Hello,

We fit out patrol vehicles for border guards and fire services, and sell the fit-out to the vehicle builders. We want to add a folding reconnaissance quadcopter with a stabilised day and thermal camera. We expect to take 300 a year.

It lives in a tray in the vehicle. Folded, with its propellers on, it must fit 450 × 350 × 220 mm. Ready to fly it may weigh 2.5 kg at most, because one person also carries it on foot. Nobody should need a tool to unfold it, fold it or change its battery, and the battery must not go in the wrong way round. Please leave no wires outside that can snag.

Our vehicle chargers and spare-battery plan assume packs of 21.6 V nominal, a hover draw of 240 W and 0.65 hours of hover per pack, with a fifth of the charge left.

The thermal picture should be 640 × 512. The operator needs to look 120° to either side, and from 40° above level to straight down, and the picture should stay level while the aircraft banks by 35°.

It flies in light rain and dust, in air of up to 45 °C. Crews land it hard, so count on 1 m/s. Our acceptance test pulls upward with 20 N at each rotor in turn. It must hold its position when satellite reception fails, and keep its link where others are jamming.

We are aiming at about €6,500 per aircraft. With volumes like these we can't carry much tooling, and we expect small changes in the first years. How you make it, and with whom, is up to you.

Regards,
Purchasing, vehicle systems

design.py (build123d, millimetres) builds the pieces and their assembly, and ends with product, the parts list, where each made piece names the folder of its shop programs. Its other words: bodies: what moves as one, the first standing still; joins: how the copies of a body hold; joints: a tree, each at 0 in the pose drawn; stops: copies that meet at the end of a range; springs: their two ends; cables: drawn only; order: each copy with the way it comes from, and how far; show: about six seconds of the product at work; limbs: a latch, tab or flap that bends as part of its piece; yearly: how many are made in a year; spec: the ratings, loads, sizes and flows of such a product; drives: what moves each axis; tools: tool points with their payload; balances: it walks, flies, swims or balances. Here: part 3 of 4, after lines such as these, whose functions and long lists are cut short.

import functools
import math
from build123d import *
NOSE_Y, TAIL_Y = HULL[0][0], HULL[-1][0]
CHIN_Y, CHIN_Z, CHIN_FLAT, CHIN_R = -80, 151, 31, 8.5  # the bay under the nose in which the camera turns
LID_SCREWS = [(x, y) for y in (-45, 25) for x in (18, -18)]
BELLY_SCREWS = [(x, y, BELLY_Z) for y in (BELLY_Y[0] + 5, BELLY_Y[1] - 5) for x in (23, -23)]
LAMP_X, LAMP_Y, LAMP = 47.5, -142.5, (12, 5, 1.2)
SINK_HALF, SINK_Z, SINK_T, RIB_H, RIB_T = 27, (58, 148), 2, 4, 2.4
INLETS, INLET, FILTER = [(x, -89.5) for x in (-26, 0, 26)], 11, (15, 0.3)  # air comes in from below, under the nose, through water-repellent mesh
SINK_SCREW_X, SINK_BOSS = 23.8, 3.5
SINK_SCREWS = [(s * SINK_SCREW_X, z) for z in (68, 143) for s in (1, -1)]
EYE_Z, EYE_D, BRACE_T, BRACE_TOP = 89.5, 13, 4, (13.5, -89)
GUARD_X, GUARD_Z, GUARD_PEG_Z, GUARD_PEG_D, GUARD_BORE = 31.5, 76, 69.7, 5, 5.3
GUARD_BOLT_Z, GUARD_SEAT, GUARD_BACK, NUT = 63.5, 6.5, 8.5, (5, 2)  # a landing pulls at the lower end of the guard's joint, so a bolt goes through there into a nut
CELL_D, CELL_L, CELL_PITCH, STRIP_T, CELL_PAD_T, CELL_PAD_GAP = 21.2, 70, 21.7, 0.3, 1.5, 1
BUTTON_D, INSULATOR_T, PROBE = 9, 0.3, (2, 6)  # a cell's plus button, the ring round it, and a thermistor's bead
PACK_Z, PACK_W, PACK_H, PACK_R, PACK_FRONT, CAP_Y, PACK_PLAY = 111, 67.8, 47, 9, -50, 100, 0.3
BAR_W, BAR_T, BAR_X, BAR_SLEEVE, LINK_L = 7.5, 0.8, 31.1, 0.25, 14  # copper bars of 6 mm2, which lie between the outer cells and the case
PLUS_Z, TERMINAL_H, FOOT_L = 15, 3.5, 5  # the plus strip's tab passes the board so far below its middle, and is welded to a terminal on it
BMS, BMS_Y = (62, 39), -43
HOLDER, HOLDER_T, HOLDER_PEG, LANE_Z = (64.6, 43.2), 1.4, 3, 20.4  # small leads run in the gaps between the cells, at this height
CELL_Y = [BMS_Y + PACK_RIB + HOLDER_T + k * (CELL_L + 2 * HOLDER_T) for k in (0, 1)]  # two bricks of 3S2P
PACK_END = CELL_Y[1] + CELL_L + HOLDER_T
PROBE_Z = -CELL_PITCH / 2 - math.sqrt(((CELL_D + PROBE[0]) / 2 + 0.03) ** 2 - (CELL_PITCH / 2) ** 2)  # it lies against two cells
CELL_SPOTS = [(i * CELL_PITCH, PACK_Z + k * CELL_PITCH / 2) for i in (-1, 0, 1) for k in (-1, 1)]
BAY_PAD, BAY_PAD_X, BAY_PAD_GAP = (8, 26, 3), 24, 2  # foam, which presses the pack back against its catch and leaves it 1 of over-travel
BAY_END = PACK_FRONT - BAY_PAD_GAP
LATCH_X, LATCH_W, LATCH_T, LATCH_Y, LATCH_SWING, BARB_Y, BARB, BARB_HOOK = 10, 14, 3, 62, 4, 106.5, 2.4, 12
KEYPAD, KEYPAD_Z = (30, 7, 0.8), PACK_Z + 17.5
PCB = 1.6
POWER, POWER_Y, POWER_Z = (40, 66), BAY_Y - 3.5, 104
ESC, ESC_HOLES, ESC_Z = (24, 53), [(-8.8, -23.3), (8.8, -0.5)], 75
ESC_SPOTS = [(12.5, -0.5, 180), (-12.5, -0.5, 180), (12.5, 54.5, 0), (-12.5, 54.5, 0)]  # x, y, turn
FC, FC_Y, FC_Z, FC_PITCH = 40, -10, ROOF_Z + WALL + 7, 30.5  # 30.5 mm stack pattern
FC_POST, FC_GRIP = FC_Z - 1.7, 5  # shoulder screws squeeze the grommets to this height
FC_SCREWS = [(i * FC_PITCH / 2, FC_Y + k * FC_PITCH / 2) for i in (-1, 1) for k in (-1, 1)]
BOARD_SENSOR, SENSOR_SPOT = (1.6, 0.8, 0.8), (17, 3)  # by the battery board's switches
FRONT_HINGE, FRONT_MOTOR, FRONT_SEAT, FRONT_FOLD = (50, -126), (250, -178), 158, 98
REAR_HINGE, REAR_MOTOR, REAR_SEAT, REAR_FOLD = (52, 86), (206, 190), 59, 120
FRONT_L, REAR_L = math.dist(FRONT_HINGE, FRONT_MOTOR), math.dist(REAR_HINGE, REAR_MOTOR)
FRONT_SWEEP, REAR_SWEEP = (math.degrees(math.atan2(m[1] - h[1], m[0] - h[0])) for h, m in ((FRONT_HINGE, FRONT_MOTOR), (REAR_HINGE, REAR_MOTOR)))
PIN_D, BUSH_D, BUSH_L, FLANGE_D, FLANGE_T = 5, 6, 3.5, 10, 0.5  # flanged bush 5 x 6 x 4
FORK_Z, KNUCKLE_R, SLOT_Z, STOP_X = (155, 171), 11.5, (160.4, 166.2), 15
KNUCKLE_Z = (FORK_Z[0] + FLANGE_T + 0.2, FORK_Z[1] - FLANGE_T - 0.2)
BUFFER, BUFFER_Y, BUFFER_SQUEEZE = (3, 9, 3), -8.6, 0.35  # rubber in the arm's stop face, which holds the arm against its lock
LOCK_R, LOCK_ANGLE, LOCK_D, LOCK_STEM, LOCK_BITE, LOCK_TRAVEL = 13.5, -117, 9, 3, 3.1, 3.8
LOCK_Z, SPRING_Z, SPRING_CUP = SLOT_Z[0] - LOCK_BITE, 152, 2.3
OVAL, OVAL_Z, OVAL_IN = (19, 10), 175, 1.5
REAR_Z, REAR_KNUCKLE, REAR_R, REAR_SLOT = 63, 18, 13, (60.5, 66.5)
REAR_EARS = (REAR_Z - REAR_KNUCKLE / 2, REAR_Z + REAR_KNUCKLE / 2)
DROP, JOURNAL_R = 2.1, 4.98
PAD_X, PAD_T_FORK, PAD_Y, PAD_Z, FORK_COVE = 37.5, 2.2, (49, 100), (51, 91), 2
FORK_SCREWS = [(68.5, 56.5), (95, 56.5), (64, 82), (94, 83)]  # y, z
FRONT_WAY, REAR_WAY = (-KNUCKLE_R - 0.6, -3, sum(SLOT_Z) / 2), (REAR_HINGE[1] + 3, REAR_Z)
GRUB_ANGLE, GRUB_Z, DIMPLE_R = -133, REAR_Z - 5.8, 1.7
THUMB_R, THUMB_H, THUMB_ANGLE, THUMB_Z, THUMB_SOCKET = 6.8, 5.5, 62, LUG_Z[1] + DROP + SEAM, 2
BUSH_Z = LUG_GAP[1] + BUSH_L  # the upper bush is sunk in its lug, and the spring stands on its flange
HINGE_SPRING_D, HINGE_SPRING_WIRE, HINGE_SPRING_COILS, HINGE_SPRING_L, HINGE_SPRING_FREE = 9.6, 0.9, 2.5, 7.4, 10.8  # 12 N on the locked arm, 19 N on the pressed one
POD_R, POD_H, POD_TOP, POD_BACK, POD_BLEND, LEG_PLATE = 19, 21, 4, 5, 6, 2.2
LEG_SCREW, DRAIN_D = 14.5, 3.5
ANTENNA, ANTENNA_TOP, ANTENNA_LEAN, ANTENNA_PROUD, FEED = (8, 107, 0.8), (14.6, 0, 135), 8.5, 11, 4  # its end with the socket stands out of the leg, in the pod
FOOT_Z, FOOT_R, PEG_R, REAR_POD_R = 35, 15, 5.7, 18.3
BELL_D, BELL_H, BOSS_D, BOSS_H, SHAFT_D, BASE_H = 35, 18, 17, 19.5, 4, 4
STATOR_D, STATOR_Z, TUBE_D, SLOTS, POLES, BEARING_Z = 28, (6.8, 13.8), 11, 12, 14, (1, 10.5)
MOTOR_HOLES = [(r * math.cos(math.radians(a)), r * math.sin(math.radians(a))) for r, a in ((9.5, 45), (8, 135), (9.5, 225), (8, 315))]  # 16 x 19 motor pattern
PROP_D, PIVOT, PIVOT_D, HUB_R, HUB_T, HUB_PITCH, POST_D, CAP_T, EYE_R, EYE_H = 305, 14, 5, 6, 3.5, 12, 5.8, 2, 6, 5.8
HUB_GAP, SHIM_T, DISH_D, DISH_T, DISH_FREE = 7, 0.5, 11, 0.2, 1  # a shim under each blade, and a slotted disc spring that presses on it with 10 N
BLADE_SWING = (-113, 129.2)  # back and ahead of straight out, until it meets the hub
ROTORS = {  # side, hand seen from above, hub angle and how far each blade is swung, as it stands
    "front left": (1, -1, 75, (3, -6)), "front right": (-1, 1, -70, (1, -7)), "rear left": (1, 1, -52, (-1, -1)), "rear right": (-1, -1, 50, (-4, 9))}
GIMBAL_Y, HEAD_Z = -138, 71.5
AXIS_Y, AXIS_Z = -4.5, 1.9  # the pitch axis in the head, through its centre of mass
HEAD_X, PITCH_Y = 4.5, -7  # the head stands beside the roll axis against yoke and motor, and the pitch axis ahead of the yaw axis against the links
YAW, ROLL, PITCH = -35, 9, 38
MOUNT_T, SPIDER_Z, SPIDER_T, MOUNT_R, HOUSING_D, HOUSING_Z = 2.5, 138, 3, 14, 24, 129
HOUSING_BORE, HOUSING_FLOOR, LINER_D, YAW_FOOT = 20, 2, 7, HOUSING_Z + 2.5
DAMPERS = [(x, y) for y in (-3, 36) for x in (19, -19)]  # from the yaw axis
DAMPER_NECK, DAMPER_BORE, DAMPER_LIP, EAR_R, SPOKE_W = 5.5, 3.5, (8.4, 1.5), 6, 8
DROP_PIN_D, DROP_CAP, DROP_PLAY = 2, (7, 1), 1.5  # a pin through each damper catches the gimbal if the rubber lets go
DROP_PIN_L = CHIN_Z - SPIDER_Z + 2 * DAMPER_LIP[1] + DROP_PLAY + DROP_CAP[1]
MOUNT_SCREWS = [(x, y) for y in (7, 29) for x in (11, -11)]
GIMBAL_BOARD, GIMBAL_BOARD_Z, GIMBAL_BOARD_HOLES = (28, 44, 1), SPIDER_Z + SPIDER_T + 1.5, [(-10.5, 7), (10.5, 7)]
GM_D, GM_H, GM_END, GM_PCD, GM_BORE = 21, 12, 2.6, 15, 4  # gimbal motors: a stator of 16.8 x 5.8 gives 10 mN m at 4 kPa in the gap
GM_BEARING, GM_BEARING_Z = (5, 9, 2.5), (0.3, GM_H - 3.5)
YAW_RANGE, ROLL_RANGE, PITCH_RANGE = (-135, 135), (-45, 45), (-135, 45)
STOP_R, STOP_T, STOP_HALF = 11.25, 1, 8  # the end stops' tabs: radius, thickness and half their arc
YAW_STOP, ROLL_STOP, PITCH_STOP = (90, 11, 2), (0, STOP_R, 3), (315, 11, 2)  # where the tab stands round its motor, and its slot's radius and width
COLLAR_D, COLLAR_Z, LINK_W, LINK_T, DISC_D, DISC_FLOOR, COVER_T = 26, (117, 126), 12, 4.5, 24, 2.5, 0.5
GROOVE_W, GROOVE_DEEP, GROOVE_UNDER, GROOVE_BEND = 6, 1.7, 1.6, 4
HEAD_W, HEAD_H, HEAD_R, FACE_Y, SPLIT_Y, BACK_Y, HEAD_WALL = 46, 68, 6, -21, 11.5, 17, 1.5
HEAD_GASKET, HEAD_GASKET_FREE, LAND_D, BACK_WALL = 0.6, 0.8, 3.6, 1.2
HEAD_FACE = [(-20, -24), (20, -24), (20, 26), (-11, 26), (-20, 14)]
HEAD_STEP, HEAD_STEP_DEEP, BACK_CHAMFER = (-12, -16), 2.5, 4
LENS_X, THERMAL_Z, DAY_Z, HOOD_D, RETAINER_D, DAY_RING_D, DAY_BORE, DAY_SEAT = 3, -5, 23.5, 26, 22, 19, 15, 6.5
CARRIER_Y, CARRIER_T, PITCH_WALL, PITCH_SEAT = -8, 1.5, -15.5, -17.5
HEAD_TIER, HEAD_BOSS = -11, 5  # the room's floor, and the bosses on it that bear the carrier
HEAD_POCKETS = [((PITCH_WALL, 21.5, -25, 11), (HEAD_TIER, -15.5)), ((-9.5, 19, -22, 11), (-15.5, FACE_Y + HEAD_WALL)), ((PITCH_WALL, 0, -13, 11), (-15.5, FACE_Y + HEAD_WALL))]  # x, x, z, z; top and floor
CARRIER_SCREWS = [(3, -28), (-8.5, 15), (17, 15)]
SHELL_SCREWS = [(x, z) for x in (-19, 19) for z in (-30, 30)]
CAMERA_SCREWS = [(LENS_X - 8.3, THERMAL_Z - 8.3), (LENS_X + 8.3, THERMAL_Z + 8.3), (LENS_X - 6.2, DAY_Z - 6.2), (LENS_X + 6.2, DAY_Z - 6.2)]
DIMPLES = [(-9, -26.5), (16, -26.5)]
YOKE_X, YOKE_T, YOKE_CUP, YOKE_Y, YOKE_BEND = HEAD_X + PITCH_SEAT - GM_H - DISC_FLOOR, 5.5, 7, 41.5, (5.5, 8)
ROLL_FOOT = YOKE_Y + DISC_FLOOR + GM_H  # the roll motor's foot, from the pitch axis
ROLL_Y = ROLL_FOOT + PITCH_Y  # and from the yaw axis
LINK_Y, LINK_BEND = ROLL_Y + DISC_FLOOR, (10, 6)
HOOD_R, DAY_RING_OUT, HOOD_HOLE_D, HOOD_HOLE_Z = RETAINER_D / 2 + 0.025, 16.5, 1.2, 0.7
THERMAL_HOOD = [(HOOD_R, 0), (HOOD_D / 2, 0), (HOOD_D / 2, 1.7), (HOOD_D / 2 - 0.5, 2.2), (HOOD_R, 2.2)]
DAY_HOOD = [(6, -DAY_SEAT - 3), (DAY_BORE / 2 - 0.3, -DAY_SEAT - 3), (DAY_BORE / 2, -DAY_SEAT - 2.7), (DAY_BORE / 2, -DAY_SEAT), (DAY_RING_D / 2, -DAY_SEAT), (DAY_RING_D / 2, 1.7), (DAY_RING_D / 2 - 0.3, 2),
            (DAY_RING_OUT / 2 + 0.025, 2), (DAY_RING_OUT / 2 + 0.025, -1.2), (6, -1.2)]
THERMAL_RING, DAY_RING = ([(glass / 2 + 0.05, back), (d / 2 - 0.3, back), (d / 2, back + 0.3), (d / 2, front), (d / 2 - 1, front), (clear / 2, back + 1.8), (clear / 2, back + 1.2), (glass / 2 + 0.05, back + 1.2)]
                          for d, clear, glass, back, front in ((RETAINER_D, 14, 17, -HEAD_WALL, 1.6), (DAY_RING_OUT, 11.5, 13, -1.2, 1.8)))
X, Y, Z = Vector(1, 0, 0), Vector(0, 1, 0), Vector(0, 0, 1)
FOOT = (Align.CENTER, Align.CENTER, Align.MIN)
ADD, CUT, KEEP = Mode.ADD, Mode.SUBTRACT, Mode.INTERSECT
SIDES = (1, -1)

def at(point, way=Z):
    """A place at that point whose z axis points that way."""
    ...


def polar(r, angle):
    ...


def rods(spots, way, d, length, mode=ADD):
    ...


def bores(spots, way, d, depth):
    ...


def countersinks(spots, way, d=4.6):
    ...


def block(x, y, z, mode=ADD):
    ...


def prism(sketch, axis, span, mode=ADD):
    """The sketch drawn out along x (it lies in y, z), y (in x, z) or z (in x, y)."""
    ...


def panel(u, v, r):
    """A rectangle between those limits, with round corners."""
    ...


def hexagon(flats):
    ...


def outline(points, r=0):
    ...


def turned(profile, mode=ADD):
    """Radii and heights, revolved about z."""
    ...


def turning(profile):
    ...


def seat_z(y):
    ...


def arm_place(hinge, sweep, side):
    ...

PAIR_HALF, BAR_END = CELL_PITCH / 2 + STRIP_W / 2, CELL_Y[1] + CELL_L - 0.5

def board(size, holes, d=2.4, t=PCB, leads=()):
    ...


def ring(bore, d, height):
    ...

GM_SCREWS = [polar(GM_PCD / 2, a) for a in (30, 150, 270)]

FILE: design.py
def make_gimbal_stator():
    r, top = GM_BEARING[1] / 2, GM_BEARING_Z[1] + GM_BEARING[2]
    with BuildPart() as p:
        turned([(2.7, 0), (GM_D / 2, 0), (GM_D / 2, GM_END), (r + 0.6, GM_END), (r + 0.6, top), (r, top), (r, GM_BEARING_Z[0]), (3.8, GM_BEARING_Z[0]), (3.8, 0.2), (2.7, 0.2)])
        bores([(x, y, 0) for x, y in GM_SCREWS], Z, 2, GM_END)
    return p.part


def make_gimbal_winding():
    with BuildPart() as p:
        turned([(5.1, GM_END + 0.7), (8.4, GM_END + 0.7), (8.4, GM_H - GM_END - 0.3), (5.1, GM_H - GM_END - 0.3)])
        with PolarLocations(8.5, 9):
            Box(5, 0.8, 20, mode=CUT)
    return p.part


def make_gimbal_rotor():
    r, top, bore, shaft, crown = GM_D / 2, GM_H - GM_END, GM_BORE / 2, GM_BEARING[0] / 2, GM_BEARING_Z[1] + GM_BEARING[2] + 0.2
    with BuildPart() as p:
        turned([(bore, 0.6), (bore + 0.3, 0.3), (shaft, 0.3), (shaft, crown), (5.4, crown), (5.4, top), (8.7, top), (8.7, GM_END + 0.7), (r - 0.6, GM_END + 0.7), (r - 0.6, GM_END + 0.3), (r, GM_END + 0.3), (r, GM_H),
                (bore + 0.5, GM_H), (bore, GM_H - 0.5)])
        bores([(x, y, GM_H) for x, y in GM_SCREWS], -Z, 2, GM_END)
    return p.part


def mount_plan():
    with BuildSketch(mode=Mode.PRIVATE) as s:
        add(panel((-16, 16), (-6, DAMPERS[-1][1] + 3), 4))
        Circle(MOUNT_R)
        with Locations(*DAMPERS):
            Circle(EAR_R)
    return s.sketch


def make_mount_plate():
    with BuildPart() as p:
        prism(mount_plan(), "z", (0, MOUNT_T))
        bores([(x, y, 0) for x, y in DAMPERS], Z, DAMPER_NECK, MOUNT_T)
        bores([(x, y, 0) for x, y in MOUNT_SCREWS], Z, 2, MOUNT_T)
        prism(panel((-7.5, 7.5), (-10, DAMPERS[-1][1] - 2), 6), "z", (0, MOUNT_T), CUT)  # room for the leads
    return p.part


def make_damper():
    gap, neck, bore, lip, high = CHIN_Z - MOUNT_T - SPIDER_Z - SPIDER_T, DAMPER_NECK / 2, DAMPER_BORE / 2, DAMPER_LIP[0] / 2, DAMPER_LIP[1]
    low, top = -SPIDER_T, gap + MOUNT_T
    with BuildPart() as p:
        with BuildSketch(Plane.XZ) as side:
            add(outline([(bore, low - high), (lip - 0.4, low - high), (lip, low), (neck, low), (neck, 0), (3.8, 0), (5, gap / 2), (3.8, gap), (neck, gap), (neck, top), (lip, top), (lip - 0.4, top + high), (bore, top + high)]))
            fillet([v for v in side.vertices() if v.X > 4.5], 8)
        revolve(axis=Axis.Z)
    return p.part


def make_drop_pin():
    """Its shoulder fills the damper's upper neck; its stem hangs free in the lower one."""
    (d, t), shoulder, r = DROP_CAP, -DAMPER_LIP[1] - MOUNT_T, DAMPER_BORE / 2 + 0.05
    return turning([(0, -DROP_PIN_L), (DROP_PIN_D / 2, -DROP_PIN_L), (DROP_PIN_D / 2, shoulder - 1), (r, shoulder), (r, 0), (d / 2, 0), (d / 2, 0.8 * t), (0, 0.8 * t)])


def spider_plan():
    with BuildSketch(mode=Mode.PRIVATE) as s:
        Circle(HOUSING_D / 2)
        for x, y in DAMPERS:
            (u, v), width = ((0, 0), 2 * EAR_R) if y < 0 else ((math.copysign(7.5, x), 0), SPOKE_W)
            with Locations(((x + u) / 2, (y + v) / 2)):
                SlotCenterToCenter(math.hypot(x - u, y - v), width, rotation=math.degrees(math.atan2(y - v, x - u)))
        with Locations(*DAMPERS[2:]):
            Circle(EAR_R)
    return eased(s.sketch, 2.2)


def eased(sketch, r):
    """The sketch with its inside corners rounded for the cutter."""
    face = sketch.face()
    hollow = [v for v in face.vertices() if sum(face.is_inside(Vector(v) + Vector(*polar(0.1, a))) for a in range(5, 360, 15)) > 13]
    return face.fillet_2d(r, hollow)


def make_spider():
    top = SPIDER_Z + SPIDER_T
    with BuildPart() as p:
        prism(spider_plan(), "z", (SPIDER_Z, top))
        rods([(0, 0, HOUSING_Z)], Z, HOUSING_D, SPIDER_Z - HOUSING_Z)
        rods([(x, y, top) for x, y in GIMBAL_BOARD_HOLES], Z, 4, GIMBAL_BOARD_Z - top)
        bores([(0, 0, YAW_FOOT)], -Z, GM_D + 0.05, 5)
        bores([(0, 0, YAW_FOOT + HOUSING_FLOOR)], Z, HOUSING_BORE, 20)
        bores([(0, 0, YAW_FOOT)], Z, LINER_D, HOUSING_FLOOR)
        bores([(x, y, YAW_FOOT) for x, y in GM_SCREWS], Z, 2.2, HOUSING_FLOOR)
        bores([(x, y, SPIDER_Z) for x, y in DAMPERS], Z, DAMPER_NECK, SPIDER_T)
        bores([(x, y, SPIDER_Z) for x, y in GIMBAL_BOARD_HOLES], Z, 2, 10)
        stop_tab(Pos(0, 0, HEAD_Z) * YAW_MOTOR, YAW_STOP, YAW_TAB)
    return p.part


def elbow(inner, outer, bends):
    """An L whose legs run from the two axes to the inner and the outer corner."""
    with BuildSketch(mode=Mode.PRIVATE) as s:
        add(outline([outer, (0, outer[1]), (0, inner[1]), inner, (inner[0], 0), (outer[0], 0)]))
        for corner, r in zip((inner, outer), bends):
            fillet(s.vertices().sort_by_distance(corner)[0], r)
    return s.sketch


def paddle(d, turn=0):
    """A disc that runs out into a link."""
    with BuildSketch(mode=Mode.PRIVATE) as s:
        Circle(d / 2)
        Rectangle(LINK_W, 20, align=(Align.CENTER, Align.MIN))
    return Rot(0, 0, turn) * eased(s.sketch, 3.2)


def facing(origin, way, lead):
    """Where a gimbal motor's foot lies: its rotor looks that way, and the leads leave toward lead."""
    return Plane(origin, x_dir=lead.cross(way), z_dir=way).location


YAW_MOTOR = facing((0, 0, YAW_FOOT - HEAD_Z), -Z, Y)
ROLL_STATOR, ROLL_ROTOR = facing((0, ROLL_Y, 0), -Y, Z), facing((0, ROLL_FOOT, 0), -Y, -X)
PITCH_STATOR, PITCH_ROTOR = facing((YOKE_X + DISC_FLOOR, 0, 0), X, Y), facing((PITCH_SEAT - GM_H, AXIS_Y, AXIS_Z), X, Y)


YAW_SLOT = (YAW_FOOT - COLLAR_Z[1], YAW_FOOT - COLLAR_Z[1] + 2)  # the stops' slots, along each motor from its foot
ROLL_SLOT, PITCH_SLOT = (0, LINK_T - DISC_FLOOR), (GM_H - PITCH_SEAT - HEAD_W / 2, GM_H - PITCH_SEAT - HEAD_W / 2 + 2.5)
TAB_PLAY = 0.4
YAW_TAB, ROLL_TAB, PITCH_TAB = (YAW_FOOT - HOUSING_Z, YAW_SLOT[1] - TAB_PLAY), (ROLL_SLOT[0] + TAB_PLAY, ROLL_FOOT - YOKE_Y - LINK_T), (YOKE_CUP - DISC_FLOOR, PITCH_SLOT[1] - TAB_PLAY)


def bow(motor, r, width, angles, span, mode):
    """A round-ended arc about a gimbal motor."""
    with BuildSketch(mode=Mode.PRIVATE) as s:
        with BuildLine() as line:
            CenterArc((0, 0), r, angles[0], angles[1] - angles[0])
        SlotArc(line.wire(), width)
    extrude(motor * Pos(0, 0, span[0]) * s.sketch, span[1] - span[0], dir=Plane(motor).z_dir, mode=mode)


def stop_tab(motor, stop, span):
    bow(motor, STOP_R, STOP_T, (stop[0] - STOP_HALF, stop[0] + STOP_HALF), span, ADD)


def slot_ends(stop, travel):
    """The angles of a slot's two ends, which its tab meets at the ends of that travel."""
    angle, r, width = stop
    play = math.degrees(math.acos((r ** 2 + STOP_R ** 2 - ((width - STOP_T) / 2) ** 2) / (2 * r * STOP_R)))
    return angle + travel[0] - STOP_HALF + play, angle + travel[1] + STOP_HALF - play


def stop_slot(motor, stop, travel, span):
    bow(motor, *stop[1:], slot_ends(stop, travel), span, CUT)


def screws_of(motor, z):
    return [(motor * Pos(x, y, z)).position for x, y in GM_SCREWS]


def motor_fixing(motor, z, way):
    """Countersunk holes for a gimbal motor's three screws, and the way for the leads, from the face at z."""
    bores(screws_of(motor, z), way, 2.2, 5)
    countersinks(screws_of(motor, z), way)
    bores([(motor * Pos(0, 0, z)).position], way, GROOVE_W, 5)


def make_yaw_arm():
    low, top, seat = COLLAR_Z[0] - HEAD_Z, COLLAR_Z[1] - HEAD_Z, YAW_FOOT - GM_H - HEAD_Z
    half = GROOVE_W / 2
    with BuildPart() as p:
        prism(elbow((LINK_Y - LINK_T, low), (LINK_Y, low + LINK_T), LINK_BEND), "x", (-LINK_W / 2, LINK_W / 2))
        rods([(0, 0, low)], Z, COLLAR_D, top - low)
        prism(paddle(COLLAR_D), "z", (low, low + LINK_T))
        prism(paddle(DISC_D), "y", (LINK_Y - LINK_T, LINK_Y))
        bores([(0, 0, seat)], Z, GM_D + 0.05, 10)
        bores([(0, ROLL_Y, 0)], -Y, GM_D + 0.05, 5)
        motor_fixing(YAW_MOTOR, GM_H + seat - low, Z)
        motor_fixing(ROLL_STATOR, -DISC_FLOOR, -Y)
        prism(elbow((LINK_Y - GROOVE_DEEP, seat - GROOVE_UNDER), (LINK_Y + 2, top + 2), (GROOVE_BEND, 1)), "x", (-half, half), CUT)  # groove for the leads
        stop_slot(YAW_MOTOR, YAW_STOP, YAW_RANGE, YAW_SLOT)
        stop_slot(ROLL_STATOR, ROLL_STOP, ROLL_RANGE, ROLL_SLOT)
    return p.part


def make_yoke():
    half, back = GROOVE_W / 2, YOKE_Y + LINK_T
    with BuildPart() as p:
        prism(elbow((YOKE_X + YOKE_T, YOKE_Y), (YOKE_X, back), YOKE_BEND), "z", (-LINK_W / 2, LINK_W / 2))
        rods([(YOKE_X, 0, 0)], X, DISC_D, YOKE_CUP)
        prism(paddle(DISC_D, -90), "x", (YOKE_X, YOKE_X + YOKE_T))
        prism(paddle(DISC_D, 90), "y", (YOKE_Y, back))
        bores([(YOKE_X + DISC_FLOOR, 0, 0)], X, GM_D + 0.05, 10)
        bores([(YOKE_X + DISC_FLOOR + 2, 0, 0)], X, GM_D + 0.4, 10)
        bores([(0, YOKE_Y + DISC_FLOOR, 0)], Y, GM_D + 0.05, 5)
        motor_fixing(ROLL_ROTOR, GM_H + DISC_FLOOR, Y)
        motor_fixing(PITCH_STATOR, -DISC_FLOOR, X)
        prism(elbow((YOKE_X + GROOVE_DEEP, YOKE_Y + DISC_FLOOR - GROOVE_UNDER), (YOKE_X - 2, back + 2), (GROOVE_BEND, 1)), "z", (-half, half), CUT)  # groove for the leads
        stop_tab(Pos(0, -PITCH_Y) * ROLL_STATOR, ROLL_STOP, ROLL_TAB)
        stop_tab(PITCH_STATOR, PITCH_STOP, PITCH_TAB)
    return p.part


def cover_plan():
    with BuildSketch(mode=Mode.PRIVATE) as s:
        Circle(DISC_D / 2 - 1)
        add(panel((-LINK_W / 2 + 1, LINK_W / 2 - 1), (0, YOKE_Y + LINK_T - YOKE_BEND[1] - 1), 2))
    return eased(s.sketch, 4)


def make_arm_cover():
    with BuildPart() as p:
        prism(cover_plan(), "z", (0, COVER_T))
    return p.part


def head_plan(grow=0):
    return panel((-HEAD_W / 2 - grow, HEAD_W / 2 + grow), (-HEAD_H / 2 - grow, HEAD_H / 2 + grow), HEAD_R + grow)


def head_room():
    x, z, cut = HEAD_W / 2 - HEAD_WALL, HEAD_H / 2 - HEAD_WALL, 8
    corners, boss = [(x, z - cut), (x - cut, z), (cut - x, z), (-x, z - cut)], [(-x, 11.5 + x + PITCH_WALL), (PITCH_WALL, 11.5)]
    return outline([*corners, *((u, AXIS_Z + v) for u, v in boss), *((u, AXIS_Z - v) for u, v in boss[::-1]), *((u, -v) for u, v in corners[::-1])], 3.2)


def head_tier():
    """The room's floor round the carrier's bosses, two of which stand out from the walls."""
    r, ((x0, z0), island, (x1, z1)) = HEAD_BOSS / 2, CARRIER_SCREWS
    with BuildSketch(mode=Mode.PRIVATE) as s:
        add(head_room())
        add(panel((x0 - r, x0 + r), (z0 + r, -HEAD_H), r - 0.1), mode=CUT)
        add(panel((x1 - r, HEAD_W), (z1 - r, z1 + r), r - 0.1), mode=CUT)
        fillet([v for v in s.vertices() if abs(v.X - x0) < r + 0.1 and v.Y < z0 - r or abs(v.Y - z1) < r + 0.1 and v.X > x1 + r], 2.1)
        with Locations(island):
            Circle(r, mode=CUT)
    return s.sketch


def head_step(grow):
    return panel((-40, HEAD_STEP[0] + grow), (-50, HEAD_STEP[1] + grow), 3.2 + grow)


def between(near, y0, far, y1):
    """A solid with straight sides from one outline across y to another."""
    return Solid.make_loft([(Plane.XZ.offset(-y0) * near).wire(), (Plane.XZ.offset(-y1) * far).wire()], ruled=True)


def make_camera_shell():
    face, lenses = outline(HEAD_FACE), [(LENS_X, FACE_Y, THERMAL_Z), (LENS_X, FACE_Y, DAY_Z)]
    facets = between(face, FACE_Y, offset(face, SPLIT_Y - FACE_Y, kind=Kind.INTERSECTION), SPLIT_Y)
    step = between(head_step(0.5), FACE_Y - 0.5, head_step(-HEAD_STEP_DEEP), FACE_Y + HEAD_STEP_DEEP)
    with BuildPart() as p:
        prism(head_plan(), "y", (FACE_Y, SPLIT_Y))
        add(facets, mode=KEEP)
        add(step, mode=CUT)
        bores([(x, FACE_Y, z) for x, z in DIMPLES], Y, 1.5, 3.6)
        bores(lenses[:1], Y, RETAINER_D + 0.05, 5)
        bores(lenses[1:], Y, DAY_RING_D + 0.1, DAY_SEAT)
        bores(lenses[1:], Y, DAY_BORE + 0.05, 20)
        # inside
        prism(head_room(), "y", (CARRIER_Y, SPLIT_Y), CUT)
        prism(head_tier(), "y", (HEAD_TIER, CARRIER_Y), CUT)
        for (x0, x1, z0, z1), (top, floor) in HEAD_POCKETS:
            prism(panel((x0, x1), (z0, z1), 3.2), "y", (floor, top), CUT)
        bores([(x, CARRIER_Y, z) for x, z in CARRIER_SCREWS], -Y, 2, 5.6)
        bores([(x, SPLIT_Y, z) for x, z in SHELL_SCREWS], -Y, 2, 7)
        bores([(PITCH_SEAT, AXIS_Y, AXIS_Z)], -X, GM_D + 0.05, GM_H)
        stop_slot(PITCH_ROTOR, PITCH_STOP, PITCH_RANGE, PITCH_SLOT)
        bores([(PITCH_SEAT, AXIS_Y, AXIS_Z)], X, LINER_D, 3)
        bores(screws_of(PITCH_ROTOR, GM_H), X, 2.2, 3)
        bores(screws_of(PITCH_ROTOR, GM_H + 35), X, 3, 10)
    return p.part


def back_hollow():
    return panel((-18.5, 18.5), (-26.5, 26.5), 3.2)


def make_camera_back():
    y = SPLIT_Y + HEAD_GASKET
    with BuildPart() as p:
        prism(head_plan(), "y", (y, BACK_Y))
        chamfer(p.faces().sort_by(Axis.Y)[-1].edges(), BACK_CHAMFER)
        prism(back_hollow(), "y", (y, BACK_Y - BACK_WALL), CUT)
        rods([(x, SPLIT_Y, z) for x, z in SHELL_SCREWS], Y, LAND_D, HEAD_GASKET)  # these set the gasket's squeeze
        bores([(x, SPLIT_Y, z) for x, z in SHELL_SCREWS], Y, 2.2, 6)
        bores([(x, y + 2, z) for x, z in SHELL_SCREWS], Y, 4.2, 5)
    return p.part


def make_camera_gasket():
    with BuildPart() as p:
        prism(head_plan() - head_room(), "z", (0, HEAD_GASKET_FREE))
        bores([(x, z, 0) for x, z in SHELL_SCREWS], Z, LAND_D + 0.1, 1)
    return p.part


def make_camera_carrier():
    with BuildPart() as p:
        prism(outline([(-3, -31.5), (9, -31.5), (20.5, -16), (20.5, 22), (11, 32), (-6, 32), (-12, 19), (-12, 11), (-9.5, 6), (-9.5, -18)], 2), "z", (0, CARRIER_T))
        bores([(LENS_X, THERMAL_Z, 0)], Z, 16.3, CARRIER_T)
        bores([(LENS_X, DAY_Z, 0)], Z, 11.3, CARRIER_T)
        bores([(x, z, 0) for x, z in CARRIER_SCREWS + CAMERA_SCREWS], Z, 2.2, CARRIER_T)
    return p.part


def camera(side, depth, barrel, reach, holes):
    """A bought camera core: its body behind the carrier, and its lens through it."""
    with BuildPart() as p:
        prism(panel((-side / 2, side / 2), (-side / 2, side / 2), 1), "z", (-depth, 0))
        turned([(0, 0), (barrel / 2, 0), (barrel / 2, reach), (barrel / 2 - 1.5, reach), (barrel / 2 - 2, reach - 1), (0, reach - 0.4)])
        block((-5, 5), (-3, 1), (-depth - 1.5, -depth))
        bores([(x, y, 0) for x, y in holes], -Z, 2, 4.5)
    return p.part


THERMAL_HOLES = [(x - LENS_X, z - THERMAL_Z) for x, z in CAMERA_SCREWS[:2]]
DAY_HOLES = [(x - LENS_X, z - DAY_Z) for x, z in CAMERA_SCREWS[2:]]


def make_thermal_camera():
    return camera(21, 13, 16, 12.5, THERMAL_HOLES)


def make_day_camera():
    return camera(16, 8, 11, 12.5, DAY_HOLES)


def make_gyro():
    with BuildPart() as p:
        add(board((14, 7), [], t=0.8))
        block((-1.5, 1.5), (-1.5, 1.5), (0.8, 1.8))
        block((3, 6), (-2.5, 2.5), (0.8, 2.6))
    return p.part


def make_thermal_hood():
    return turning(THERMAL_HOOD)


def make_thermal_ring():
    return turning(THERMAL_RING)


def make_day_hood():
    with BuildPart() as p:
        turned(DAY_HOOD)
        bores([(0, -DAY_RING_D / 2, HOOD_HOLE_Z)], Y, HOOD_HOLE_D, 2)
    return p.part


def make_day_ring():
    return turning(DAY_RING)


def disc(d, t=1):
    with BuildPart() as p:
        Cylinder(d / 2, t, align=FOOT)
    return p.part


def make_liner():
    with BuildPart() as p:
        turned([(2.6, 0), (LINER_D / 2 + 0.1, 0), (LINER_D / 2 + 0.1, HOUSING_FLOOR), (4.5, HOUSING_FLOOR), (4.5, HOUSING_FLOOR + 0.8), (2.6, HOUSING_FLOOR + 0.8)])
    return p.part


def make_plug():
    with BuildPart() as p:
        turned([(0, -2.3), (1.3, -2.3), (1.7, -1.6), (1.7, 0), (2.1, 0), (1.8, 0.4), (0, 0.5)])
    return p.part


# ---------------------------------------------------------------- standard parts
@functools.cache
def screw(standard, d, length):
    r = d / 2
    head = {"ISO4762": {2: (3.8, 2), 2.5: (4.5, 2.5), 3: (5.5, 3)}, "ISO7380": {2.5: (4.7, 1.3), 3: (5.7, 1.65)}, "ISO7045": {2: (4, 1.6)}, "TAPPING": {2.2: (4.2, 1.8)}, "ISO10642": {2: (4.48, 0), 2.5: (5.6, 0), 3: (6.72, 0)}, "ISO4026": {3: (3, 0)}}
    across, high = head[standard][d]
    big = across / 2
    top = {"ISO4762": [(r, 0), (big, 0), (big, high - 0.2), (big - 0.2, high), (0, high)], "ISO10642": [(r, r - big), (big, 0), (0, 0)], "ISO4026": [(r, 0), (0, 0)]}
    dome = [(r, 0), (big, 0), (big, high * 0.25), (big * 0.8, high * 0.7), (big * 0.5, high), (0, high)]
    with BuildPart() as p:
        turned([(0, -length), (r * 0.77, -length), (r, -length + d * 0.12), *top.get(standard, dome)])
        with BuildSketch(Plane.XY.offset(high)):
            RegularPolygon(d * (0.38 if standard == "ISO4762" else 0.28), 6, major_radius=False)
        extrude(amount=-d * 0.4, mode=CUT)
    return p.part


def shoulder_screw(shoulder):
    with BuildPart() as p:
        turned([(0, -shoulder - HUB_T), (1, -shoulder - HUB_T), (1.25, -shoulder - HUB_T + 0.25), (1.25, -shoulder), (1.5, -shoulder), (1.5, 0), (2.75, 0), (2.75, 1), (2.3, 1.5), (0, 1.5)])
        with BuildSketch(Plane.XY.offset(1.5)):
            RegularPolygon(1, 6, major_radius=False)
        extrude(amount=-1.2, mode=CUT)
    return p.part


def make_nut():
    flats, high = NUT
    with BuildPart() as p:
        prism(hexagon(flats), "z", (0, high))
        turned([(1.25, 0), (flats / 2, 0), (flats / 2 + 0.6, 0.35), (flats / 2 + 0.6, high - 0.35), (flats / 2, high), (1.25, high)], KEEP)
    return p.part


def insert(d):
    with BuildPart() as p:
        turned([(d / 2, 0), (d / 2 + 0.5, 0), (d / 2 + 0.5, -4), (d / 2, -4)])
    return p.part


def make_clip():
    with BuildPart() as p:
        add(ring(3.2, 7, 0.6))
        prism(outline([(0, -1.35), (4, -2), (4, 2), (0, 1.35)]), "z", (0, 0.6), CUT)
    return p.part


# ---------------------------------------------------------------- where each copy goes, in the order of assembly
ESC_PLACES = [Pos(x, y, ESC_Z) * Rot(0, 180, 0) * Rot(0, 0, turn) for x, y, turn in ESC_SPOTS]
HERE = Location()
SIDE = {1: "left", -1: "right"}
FRONT = {s: arm_place(FRONT_HINGE, FRONT_SWEEP, s) for s in SIDES}
REAR = {s: arm_place(REAR_HINGE, REAR_SWEEP, s) for s in SIDES}
SEATS = {name: FRONT[s] * Pos(FRONT_L, 0, FRONT_SEAT) if name.startswith("front") else REAR[s] * Pos(REAR_L, 0, REAR_SEAT) for name, (s, *_) in ROTORS.items()}
MOUNT = Pos(0, GIMBAL_Y)
CENTRE = MOUNT * Pos(0, 0, HEAD_Z)
YAWED = CENTRE * Rot(0, 0, YAW)
ROLLED = YAWED * Rot(0, ROLL, 0) * Pos(0, PITCH_Y)
HEAD = ROLLED * Rot(-PITCH, 0, 0) * Pos(HEAD_X, -AXIS_Y, -AXIS_Z)
FORWARD, BACKWARD = Rot(90, 0, 0), Rot(-90, 0, 0)  # stand a flat piece up, facing the nose or the tail
POWER_PLACE, FC_PLACE, BMS_PLACE = Pos(0, POWER_Y, POWER_Z) * FORWARD, Pos(0, FC_Y, FC_Z), Pos(0, BMS_Y, PACK_Z) * FORWARD
places, bodies, joins, joints, stops, drives, springs = {}, {"frame": []}, [], [], [], [], []


def spot(place, x=0, y=0, z=0):
    return [round(v, 3) for v in (place * Pos(x, y, z)).position]


def heading(place, way=Z):
    return [round(b - a, 5) for a, b in zip(place.position, (place * Pos(way)).position)]


def fit(name, body, *spots):
    """Notes where copies of a piece go and what carries them, and gives their names."""
    start = len(places.setdefault(name, []))
    places[name] += spots
    names = [f"{name}-{k + 1}" for k in range(start, start + len(spots))]
    bodies.setdefault(body, []).extend(names)
    return names


def put(names, way=None, travel=20, to=None, how=None, **more):
    """A step of assembly; to and how name the join that it makes."""
    joins.extend([name, other, how] for name in names for other in to or [])
    return {"put": names, **({"from": list(way), "travel": travel} if way else {}), **more}


def drive_in(name, body, spots, travel=15, to=None):
    """Screws, inserts and washers, each along its own axis."""
    return put(fit(name, body, *spots), heading(spots[0]), travel, to, "press")


def group(name, steps, way=None, travel=40, **more):
    return [{"group": name, "steps": steps}, put(["@" + name], way, travel, **more)]


def hinge(name, on, place, way=Z, **more):
    joints.append({"name": name, "type": "hinge", "on": on, "moves": name, "at": spot(place), "axis": heading(place, way), **more})


def motor_steps(name):
    side, hand, turn, swings = ROTORS[name]
    arm, rotor = name + " arm", name + " rotor"
    base, bell = SEATS[name], Pos(SEATS[name].position) * Rot(0, 0, turn)
    fixed = [*fit("Motor base", arm, base), *fit("Motor core", arm, base), *fit("Motor winding", arm, base), *fit("Motor bearing outer", arm, *(base * Pos(0, 0, z) for z in BEARING_Z))]
    moving = [*fit("Motor bell", rotor, bell), *fit("Motor magnets", rotor, bell), *fit("Motor shaft", rotor, bell), *fit("Motor bearing inner", rotor, *(bell * Pos(0, 0, z) for z in BEARING_Z)), *fit("Motor clip", rotor, bell * Pos(0, 0, BEARING_Z[0] - 0.6))]
    hinge(rotor, arm, bell, Z * hand)
    drives.append({"joint": rotor, "by": [fixed[0], moving[0]], "rated": 0.14, "peak": 0.25, "speed": 42000})
    under = [base * at((x, y, -POD_TOP), -Z) for x, y in MOTOR_HOLES]
    return [put(fixed + moving, Z, 30), drive_in("Motor washer", arm, under, 25), drive_in("Motor screw", arm, [p * Pos(0, 0, 0.5) for p in under], 30)]


def propeller_steps(name):
    side, hand, turn, swings = ROTORS[name]
    rotor, hub = name + " rotor", Pos(SEATS[name].position) * Rot(0, 0, turn) * Pos(0, 0, BOSS_H)
    pivots, top = [hub * Rot(0, 0, 180 * k) * Pos(PIVOT, 0, HUB_T) for k in (0, 1)], HUB_T + HUB_GAP
    boss = fit("Hub", rotor, hub)
    steps = [put(boss, Z), drive_in("Hub screw", rotor, [hub * Pos(0, s * HUB_PITCH / 2, HUB_T) for s in SIDES]), drive_in("Blade washer", rotor, pivots)]
    for k, (pivot, swing) in enumerate(zip(pivots, swings)):
        eye, body = pivot * Pos(0, 0, SHIM_T + EYE_H / 2), f"{name} blade {k + 1}"
        blade, spring = fit("Blade CCW" if hand > 0 else "Blade CW", body, eye * Rot(0, 0, swing)), fit("Blade spring", rotor, pivot * Pos(0, 0, (SHIM_T + EYE_H + HUB_GAP - DISH_FREE) / 2))
        ends = sorted(hand * end - swing for end in BLADE_SWING)
        hinge(body, rotor, eye, range=ends, holds_by=[*spring, *blade])
        stops.extend({"joint": body, "at": end, "between": [*blade, *boss]} for end in ends)
        steps += [put(blade, Z), put(spring, Z)]
    return [*steps, put(fit("Hub cap", rotor, hub * Pos(0, 0, top)), Z), drive_in("Cap screw", rotor, [hub * Pos(k * PIVOT, 0, top + CAP_T) for k in (-1, 0, 1)])]


def front_arm_steps(s):
    name, root, rim = f"front {SIDE[s]}", FRONT[s], FRONT_SEAT - POD_H
    body, lock, pod = name + " arm", name + " lock", root * Pos(FRONT_L, 0)
    arm, leg = fit(f"Front arm {SIDE[s]}", body, root), fit("Leg", body, pod)
    buffer = fit("Buffer", body, root * Pos(STOP_X - BUFFER_SQUEEZE, s * BUFFER_Y, sum(FORK_Z) / 2) * Plane.YZ.location)
    antenna = pod * Pos(*ANTENNA_TOP) * Rot(0, -ANTENNA_LEAN, 0) * Pos(ANTENNA[2] / 2 + 0.1, 0, ANTENNA_PROUD - ANTENNA[1] / 2) * Rot(0, 0, 180) * Plane.YZ.location
    steps = [put(arm), drive_in("Bush", body, [root * Pos(0, 0, KNUCKLE_Z[1])], to=arm), drive_in("Bush", body, [root * at((0, 0, KNUCKLE_Z[0]), -Z)], to=arm), put(buffer, heading(root, -X), 4, arm, "glue"),
             drive_in("Insert M2.5", body, [pod * at((0, k * LEG_SCREW, rim), -Z) for k in SIDES], to=arm), *motor_steps(name),
             *group(name + " leg", [put(leg), put(fit("Antenna", body, antenna), heading(antenna, Y), 120, leg, "glue")], -Z, 30),
             drive_in("Leg screw", body, [pod * at((0, k * LEG_SCREW, rim - LEG_PLATE), -Z) for k in SIDES])]
    catch = root * Pos(*polar(LOCK_R, s * LOCK_ANGLE))
    spring, pin = fit("Lock spring", lock, catch * Pos(0, 0, SPRING_Z)), fit("Lock pin", lock, catch * Pos(0, 0, LOCK_Z))
    button = fit(f"Lock button {SIDE[s]}", lock, HERE)
    joints.append({"name": lock, "type": "slide", "on": "frame", "moves": lock, "at": spot(catch, z=LOCK_Z), "axis": [0, 0, -1], "range": [0, LOCK_TRAVEL]})
    # The legs and feet are on the arms, so the aircraft is held up to fold them.
    hinge(body, "frame", root * Pos(0, 0, sum(FORK_Z) / 2), Z * s, range=[0, FRONT_FOLD], holds_by=[*pin, *arm], lifted=True, after={lock: LOCK_TRAVEL, **stowed(name), **stowed(f"rear {SIDE[s]}"), **rear_fold(s, 2)})
    stops.extend({"joint": joint, "at": end, "between": [*piece, other]} for joint, end, piece, other in ((lock, 0, pin, arm[0]), (lock, LOCK_TRAVEL, pin, "Fuselage-1"), (body, 0, buffer, "Fuselage-1"), (body, FRONT_FOLD, arm, "Fuselage-1")))
    springs.append({"copy": spring[0], "from": ["frame", spot(catch, z=SPRING_Z)], "to": [lock, spot(catch, z=LOCK_Z + SPRING_CUP)]})
    return [put(spring, Z, 40), put(pin, Z, 40), *group(body, steps, heading(root, Vector(*polar(1, s * 60))), 40), drive_in("Front pin", "frame", [root * Pos(0, 0, CHIN_Z)]) | {"from": [0, 0, -1], "travel": 30},
            put(fit(f"Pivot cap {SIDE[s]}", "frame", HERE), Z), drive_in("Pin screw", "frame", [root * Pos(0, 0, OVAL_Z + 1.5)]), put(button, Z, 15, pin, "glue")]


def stowed(name):
    """Rotor and blades turned so that both blades lie back along a front arm, or slant back from a rear one, clear of the fuselage."""
    side, hand, turn, swings = ROTORS[name]
    front = name.startswith("front")
    along = 90 - side * (90 - (FRONT_SWEEP - 165 if front else REAR_SWEEP + 128))
    return {name + " rotor": hand * ((along - 90 - turn + 180) % 360 - 180), name + " blade 1": 82 - swings[0], name + " blade 2": -82 - swings[1]}


def rear_fold(s, moves):
    """The first so many moves that fold a rear arm: it is pressed down out of its dogs, and it swings."""
    name = f"rear {SIDE[s]}"
    return dict([(name + " arm.slide", DROP), (name + " arm.turn", s * REAR_FOLD)][:moves])

def rear_arm_steps(s):
    name, root = f"rear {SIDE[s]}", REAR[s]
    body, pod = name + " arm", root * Pos(REAR_L, 0)
    arm, fork = fit(f"Rear arm {SIDE[s]}", body, root), fit(f"Fork {SIDE[s]}", "frame", HERE)
    grub = lambda r: root * at((*polar(r, s * GRUB_ANGLE), GRUB_Z), Vector(*polar(1, s * GRUB_ANGLE)))
    steps = [put(arm), *(drive_in("Insert M3", body, [place], to=arm) for place in (pod * at((0, 0, FOOT_Z), -Z), grub(REAR_R - 1.5))), *motor_steps(name), put(fit("Foot", body, pod), -Z), drive_in("Foot screw", body, [pod * at((0, 0, FOOT_Z - 7), -Z)], 45)]
    bushed = [put(fork), drive_in("Bush", "frame", [root * Pos(0, 0, BUSH_Z)], to=fork)]
    flange, thumb = root * Pos(0, 0, BUSH_Z + FLANGE_T), Pos(root.position) * Pos(0, 0, THUMB_Z) * Rot(0, 0, 90 + s * THUMB_ANGLE)
    spring = fit("Hinge spring", body, flange)
    springs.append({"copy": spring[0], "from": ["frame", spot(flange)], "to": [body, spot(flange, z=HINGE_SPRING_L)]})
    hinge(body, "frame", root * Pos(0, 0, REAR_Z), -Z, type="turn-slide", range={"slide": [0, DROP], "turn": sorted((0, s * REAR_FOLD))}, holds_by=[*fork, *arm], lifted=True, after={**rear_fold(s, 1), **stowed(name)})
    stops.extend({"joint": joint, "at": end, "between": [*arm, *fork]} for joint, far in rear_fold(s, 2).items() for end in (0, far))
    return [*group(name + " fork", bushed, X * s, 20), drive_in("Fork screw", "frame", [at((s * (PAD_X + PAD_T_FORK), y, z), X * s) for y, z in FORK_SCREWS], 30),
            *group(body, steps, path=[[0, 0, -DROP], heading(root, Vector(*polar(40, -s * 50)))]), put(fit("Rear pin", body, root * Pos(0, 0, REAR_EARS[0]) * Rot(0, 0, s * GRUB_ANGLE)), -Z, 40),
            drive_in("Set screw", body, [grub(DIMPLE_R + 10)]), put(spring, Z, 15), put(fit("Thumb piece", body, thumb), Z, 15), drive_in("Thumb screw", body, [thumb * Pos(0, 0, THUMB_H)])]


def gimbal_motor(name, parent, stator, rotor):
    fixed = [*fit("Gimbal stator", parent, stator), *fit("Gimbal winding", parent, stator), *fit("Gimbal encoder", parent, stator * Pos(0, 0, GM_END)), *fit("Gimbal bearing", parent, *(stator * Pos(0, 0, z) for z in GM_BEARING_Z))]
    moving = fit("Gimbal rotor", name, rotor)
    drives.append({"joint": name, "by": [fixed[0], moving[0]], "rated": 0.01, "peak": 0.02, "speed": 150})
    return fixed + moving


def motor_screws(name, body, motor, z):
    return drive_in(name, body, [motor * at((x, y, z), Z if z > 0 else -Z) for x, y in GM_SCREWS], 12)


def head_steps():
    front, back, shell = heading(HEAD, -Y), heading(HEAD, Y), fit("Camera shell", "pitch", HEAD)
    on = lambda x, y, z: HEAD * Pos(x, y, z) * FORWARD
    behind = lambda spots, y: [HEAD * at((x, y, z), Y) for x, z in spots]
    rear = CARRIER_Y + CARRIER_T
    carrier, hood = fit("Camera carrier", "pitch", on(0, rear, 0)), fit("Day hood", "pitch", on(LENS_X, FACE_Y, DAY_Z))
    steps = [put(shell), put(fit("Liner", "pitch", HEAD * at((PITCH_SEAT, AXIS_Y, AXIS_Z), X)), to=shell, how="press", path=[heading(HEAD, X * 15), heading(HEAD, Y * 30)]), put(gimbal_motor("pitch", "roll", ROLLED * PITCH_STATOR, HEAD * PITCH_ROTOR), heading(HEAD, -X)),
             put(fit("Pan screw M2x4", "pitch", *(HEAD * PITCH_ROTOR * Pos(x, y, GM_H + PITCH_WALL - PITCH_SEAT) for x, y in GM_SCREWS)), path=[heading(HEAD, X * 15), heading(HEAD, Y * 30)]),
             put(fit("Plug", "pitch", *(HEAD * PITCH_ROTOR * Pos(x, y, GM_H - PITCH_SEAT + HEAD_W / 2) for x, y in GM_SCREWS)), heading(HEAD, X), 10, shell, "press"), put(hood, front, 20, shell, "glue")]
    for kind, z, seat, home in (("Thermal", THERMAL_Z, -HEAD_WALL, shell), ("Day", DAY_Z, -1.2, hood)):
        bezel = fit(kind + " ring", "pitch", on(LENS_X, FACE_Y, z))
        joins.append([*bezel, *home, "glue"])
        steps += group(kind + " bezel", [put(bezel), put(fit(kind + " window", "pitch", on(LENS_X, FACE_Y - seat - 0.2, z)), back, 10, bezel, "glue")], front, 15)
    cameras = [put(carrier), put(fit("Thermal camera", "pitch", on(LENS_X, rear, THERMAL_Z)), back), put(fit("Day camera", "pitch", on(LENS_X, rear, DAY_Z)), back),
               drive_in("Pan screw M2x4", "pitch", [on(x, CARRIER_Y, z) for x, z in CAMERA_SCREWS]), put(fit("Gyro", "pitch", HEAD * Pos(LENS_X, rear, -21) * Rot(-90, 0, 0)), back, 10, carrier, "glue")]
    return [*steps, put(fit("Thermal hood", "pitch", on(LENS_X, FACE_Y, THERMAL_Z)), front, 10, shell, "glue"), *group("cameras", cameras, back, 40), drive_in("Pan screw M2x5", "pitch", behind(CARRIER_SCREWS, rear), 30),
            put(fit("Camera gasket", "pitch", on(0, SPLIT_Y + (HEAD_GASKET + HEAD_GASKET_FREE) / 2, 0)), back), put(fit("Camera back", "pitch", HEAD), back), drive_in("Screw M2x6", "pitch", behind(SHELL_SCREWS, SPLIT_Y + HEAD_GASKET + 2))]


def gimbal_steps():
    yoke, link, spider = fit("Yoke", "roll", ROLLED), fit("Yaw arm", "yaw", YAWED), fit("Spider", "frame", MOUNT)
    for name, on, motor, ends, stands, pair in (("yaw", "frame", YAWED * YAW_MOTOR, YAW_RANGE, YAW, [*link, *spider]), ("roll", "yaw", ROLLED * ROLL_ROTOR, ROLL_RANGE, ROLL, [*yoke, *link]),
                                                ("pitch", "roll", HEAD * PITCH_ROTOR, PITCH_RANGE, PITCH, ["Camera shell-1", *yoke])):
        hinge(name, on, motor, -Z, range=[end - stands for end in ends])
        stops.extend({"joint": name, "at": end - stands, "between": pair} for end in ends)
    dampers = fit("Damper", "frame", *(MOUNT * Pos(x, y, SPIDER_Z + SPIDER_T) for x, y in DAMPERS))
    heads = [MOUNT * Pos(x, y, CHIN_Z + DAMPER_LIP[1]) for x, y in DAMPERS]
    pins, caps = fit("Drop pin", "frame", *heads), fit("Drop cap", "frame", *(head * Pos(0, 0, -DROP_PIN_L) for head in heads))
    joins.extend([a, b, "press"] for a, b in [*zip(pins, dampers), *zip(caps, pins)])
    cover = lambda body, motor, arm: put(fit("Arm cover", body, motor * Pos(0, 0, -DISC_FLOOR - COVER_T)), heading(motor, -Z), 10, arm, "glue")
    rolling = [put(yoke), put(gimbal_motor("roll", "yaw", YAWED * ROLL_STATOR, ROLLED * ROLL_ROTOR), heading(ROLLED, Y)), motor_screws("Flat screw M2x5", "roll", ROLLED * ROLL_ROTOR, GM_H + DISC_FLOOR)]
    yawing = [put(link), put(gimbal_motor("yaw", "frame", CENTRE * YAW_MOTOR, YAWED * YAW_MOTOR), Z), motor_screws("Flat screw M2x5", "yaw", YAWED * YAW_MOTOR, GM_H + DISC_FLOOR)]
    top = GIMBAL_BOARD_Z + GIMBAL_BOARD[2]
    return [*head_steps(), *group("yoke", rolling, heading(ROLLED, -X), 8), motor_screws("Flat screw M2x5", "roll", ROLLED * PITCH_STATOR, -DISC_FLOOR), cover("roll", ROLLED * PITCH_STATOR, yoke),
            *group("yaw arm", yawing, heading(YAWED, Y), 40), motor_screws("Flat screw M2x5", "yaw", YAWED * ROLL_STATOR, -DISC_FLOOR), cover("yaw", YAWED * ROLL_STATOR, link),
            put(spider, Z), drive_in("Liner", "frame", [MOUNT * Pos(0, 0, YAW_FOOT)], to=spider), motor_screws("Pan screw M2x4", "frame", CENTRE * YAW_MOTOR, -HOUSING_FLOOR), put(fit("Gimbal board", "frame", MOUNT * Pos(0, 0, GIMBAL_BOARD_Z)), Z),
            drive_in("Pan screw M2x4", "frame", [MOUNT * Pos(x, y, top) for x, y in GIMBAL_BOARD_HOLES]), put(dampers, Z),
            put(fit("Mount plate", "frame", MOUNT * Pos(0, 0, CHIN_Z - MOUNT_T)), Z), put(pins, Z, 25), put(caps, -Z, 5)]


def brick_steps(y, terminal):
    """Six cells, welded from both open ends and then capped. The front terminal lies on that side, and the rear one on the other."""
    spots = [at((x, y + CELL_L, z), -Y) if x else at((x, y, z), Y) for x, z in CELL_SPOTS]  # the outer pairs have their plus ends forward
    cells = fit("Cell", "battery", *spots)
    steps = [put(cells), *(put(fit("Insulator", "battery", place * Pos(0, 0, CELL_L - INSULATOR_T)), heading(place), 10, [cell], "glue") for place, cell in zip(spots, cells))]
    ends = [(Plane((0, y, PACK_Z), X * terminal, Y).location, terminal), (Plane((0, y + CELL_L, PACK_Z), -X * terminal, -Y).location, -terminal)]
    for end, side in ends:
        pair = [cell for cell, (x, z) in zip(cells, CELL_SPOTS) if x * side > 0]
        if end.position.Y < CELL_Y[0] + 1:
            strip = fit("Plus strip", "battery", end * Pos(CELL_PITCH, -PAIR_HALF) * Rot(0, 180, 0) * Rot(0, 0, 90))
        else:
            strip = fit("Pair strip", "battery", end * Pos(CELL_PITCH, 0, -STRIP_T))
        steps += [put(strip, heading(end, -Z), 10, pair, "weld"),
                  put(fit("Link strip", "battery", end * Pos(-CELL_PITCH / 2, 0, -STRIP_T)), heading(end, -Z), 10, [cell for cell in cells if cell not in pair], "weld")]
    probe = fit("Thermistor", "battery", at((-CELL_PITCH / 2, y + CELL_L / 2, PACK_Z + PROBE_Z), Y))
    return [*steps, *(put(fit("Cell holder", "battery", end), heading(end, -Z), 10, cells, "glue") for end, side in ends), put(probe, -Z, 10, cells[0:3:2], "glue")]


def battery_steps():
    (lower, upper), bms = fit("Battery shell", "battery", *(Pos(0, 0, PACK_Z) * Rot(0, turn, 0) for turn in (0, 180))), BMS_PLACE
    bricks = [step for name, y, side in zip(("front brick", "rear brick"), CELL_Y, SIDES) for step in group(name, brick_steps(y, side), Y, 30)]
    joins.extend([copy, lower, "glue"] for copy in bodies["battery"] if copy.startswith("Cell holder"))
    pcb, cap, plug = fit("Battery board", "battery", bms), fit("Battery cap", "battery", HERE), fit("Battery plug", "battery", bms * Pos(0, 0, PCB))
    joints.append({"name": "battery", "type": "slide", "on": "frame", "moves": "battery", "at": [0, 0, PACK_Z], "axis": [0, 1, 0], "range": [0, 165], "comes_out": True,
                   "after": {f"{side} battery catch": LATCH_SWING for side in SIDE.values()}})
    # Terminal and bar are soldered to the board before it meets a cell; all that is joined after that is laser-welded.
    outer = Plane((BAR_X + BAR_T, BAR_END, PACK_Z), -Y, -X).location
    bar, terminal = fit("Minus bar", "battery", outer), fit("Plus terminal", "battery", bms * Pos(CELL_PITCH, FOOT_L - PLUS_Z, PCB) * Rot(0, 0, -90))
    joins.extend([[*bar, "Pair strip-3", "weld"], [*terminal, "Plus strip-1", "weld"], [*plug, lower, "glue"], [*plug, upper, "glue"]])
    fitted = [put(pcb, to=[lower], how="glue"), put(fit("Board sensor", "battery", bms * Pos(*SENSOR_SPOT, PCB)), -Y, 10, pcb, "solder"), put(plug, -Y, 10, pcb, "solder"), put(terminal, -Y, 10, pcb, "solder"), put(bar, X, 10, pcb, "solder"), put(fit("Bar sleeve", "battery", outer), Y, 150, bar, "crimp")]
    link = fit("Link bar", "battery", Plane((-BAR_X, CELL_Y[1] - HOLDER_T, PACK_Z), Y, -X).location)
    core = [*bricks, put(link, -X, 10, ["Pair strip-1", "Pair strip-2"], "weld"), *group("battery board", fitted, -Y, 160)]
    capped = [put(cap, to=[lower, upper], how="glue"), put(fit("Cell pad", "battery", Pos(0, PACK_END + CELL_PAD_GAP, PACK_Z) * FORWARD), -Y, 15, cap, "glue"),
              put(fit("Keypad", "battery", Pos(0, TAIL_Y - KEYPAD[2], KEYPAD_Z) * BACKWARD), Y, 10, cap, "glue")]
    # The keypad's lead is laid in its lane and plugged in while the case is still open.
    return [put([lower]), *group("core", core, Z, 30), *group("battery cap", capped, Y, 20), put([upper], Z, 30, [lower], "glue")]


def fuselage_steps():
    hull = fit("Fuselage", "frame", HERE)
    inserts = lambda size, spots, way: drive_in("Insert " + size, "frame", [at(p, way) for p in spots], 30, hull)
    eyes = [(s * SINK_SCREW_X, EYE_Z) for s in SIDES]
    return [put(hull), inserts("M2", [(x, y, seat_z(y) - 1.5) for x, y in LID_SCREWS], Z), inserts("M2", BELLY_SCREWS, -Z), inserts("M2", [(x, CHIN_Y + SINK_T, z) for x, z in SINK_SCREWS + eyes], -Y),
            inserts("M2.5", [(s * GUARD_X, CHIN_Y, GUARD_Z) for s in SIDES], -Y), inserts("M2.5", [(x, y, FC_POST) for x, y in FC_SCREWS], Z),
            *(drive_in("Cable grommet", "frame", [place], 6, hull) for s in SIDES for place in (FRONT[s] * Plane((FRONT_WAY[0], s * FRONT_WAY[1], FRONT_WAY[2]), Z, -X).location, Plane((s * (PAD_X - 0.2), *REAR_WAY), Y, -X * s).location)),
            *(inserts("M3", [(s * PAD_X, y, z) for y, z in FORK_SCREWS], X * s) for s in SIDES), put(fit("Lamp", "frame", *(Pos(s * LAMP_X, LAMP_Y, CHIN_Z) for s in SIDES)), -Z, 10, hull, "glue"),
            *(put(fit("Nut", "frame", Pos(s * GUARD_X, CHIN_Y + GUARD_BACK, GUARD_BOLT_Z) * FORWARD), to=hull, how="glue", path=[[0, 6, 0], [-s * 25, 0, 8], [0, -30, 0]]) for s in SIDES),
            put(fit("Air filter", "frame", *(Pos(x, y, CHIN_Z) for x, y in INLETS)), -Z, 10, hull, "glue"),
            put(fit("Bay pad", "frame", *(Pos(s * BAY_PAD_X, BAY_END, PACK_Z) * BACKWARD for s in SIDES)), Y, 170, hull, "glue")]
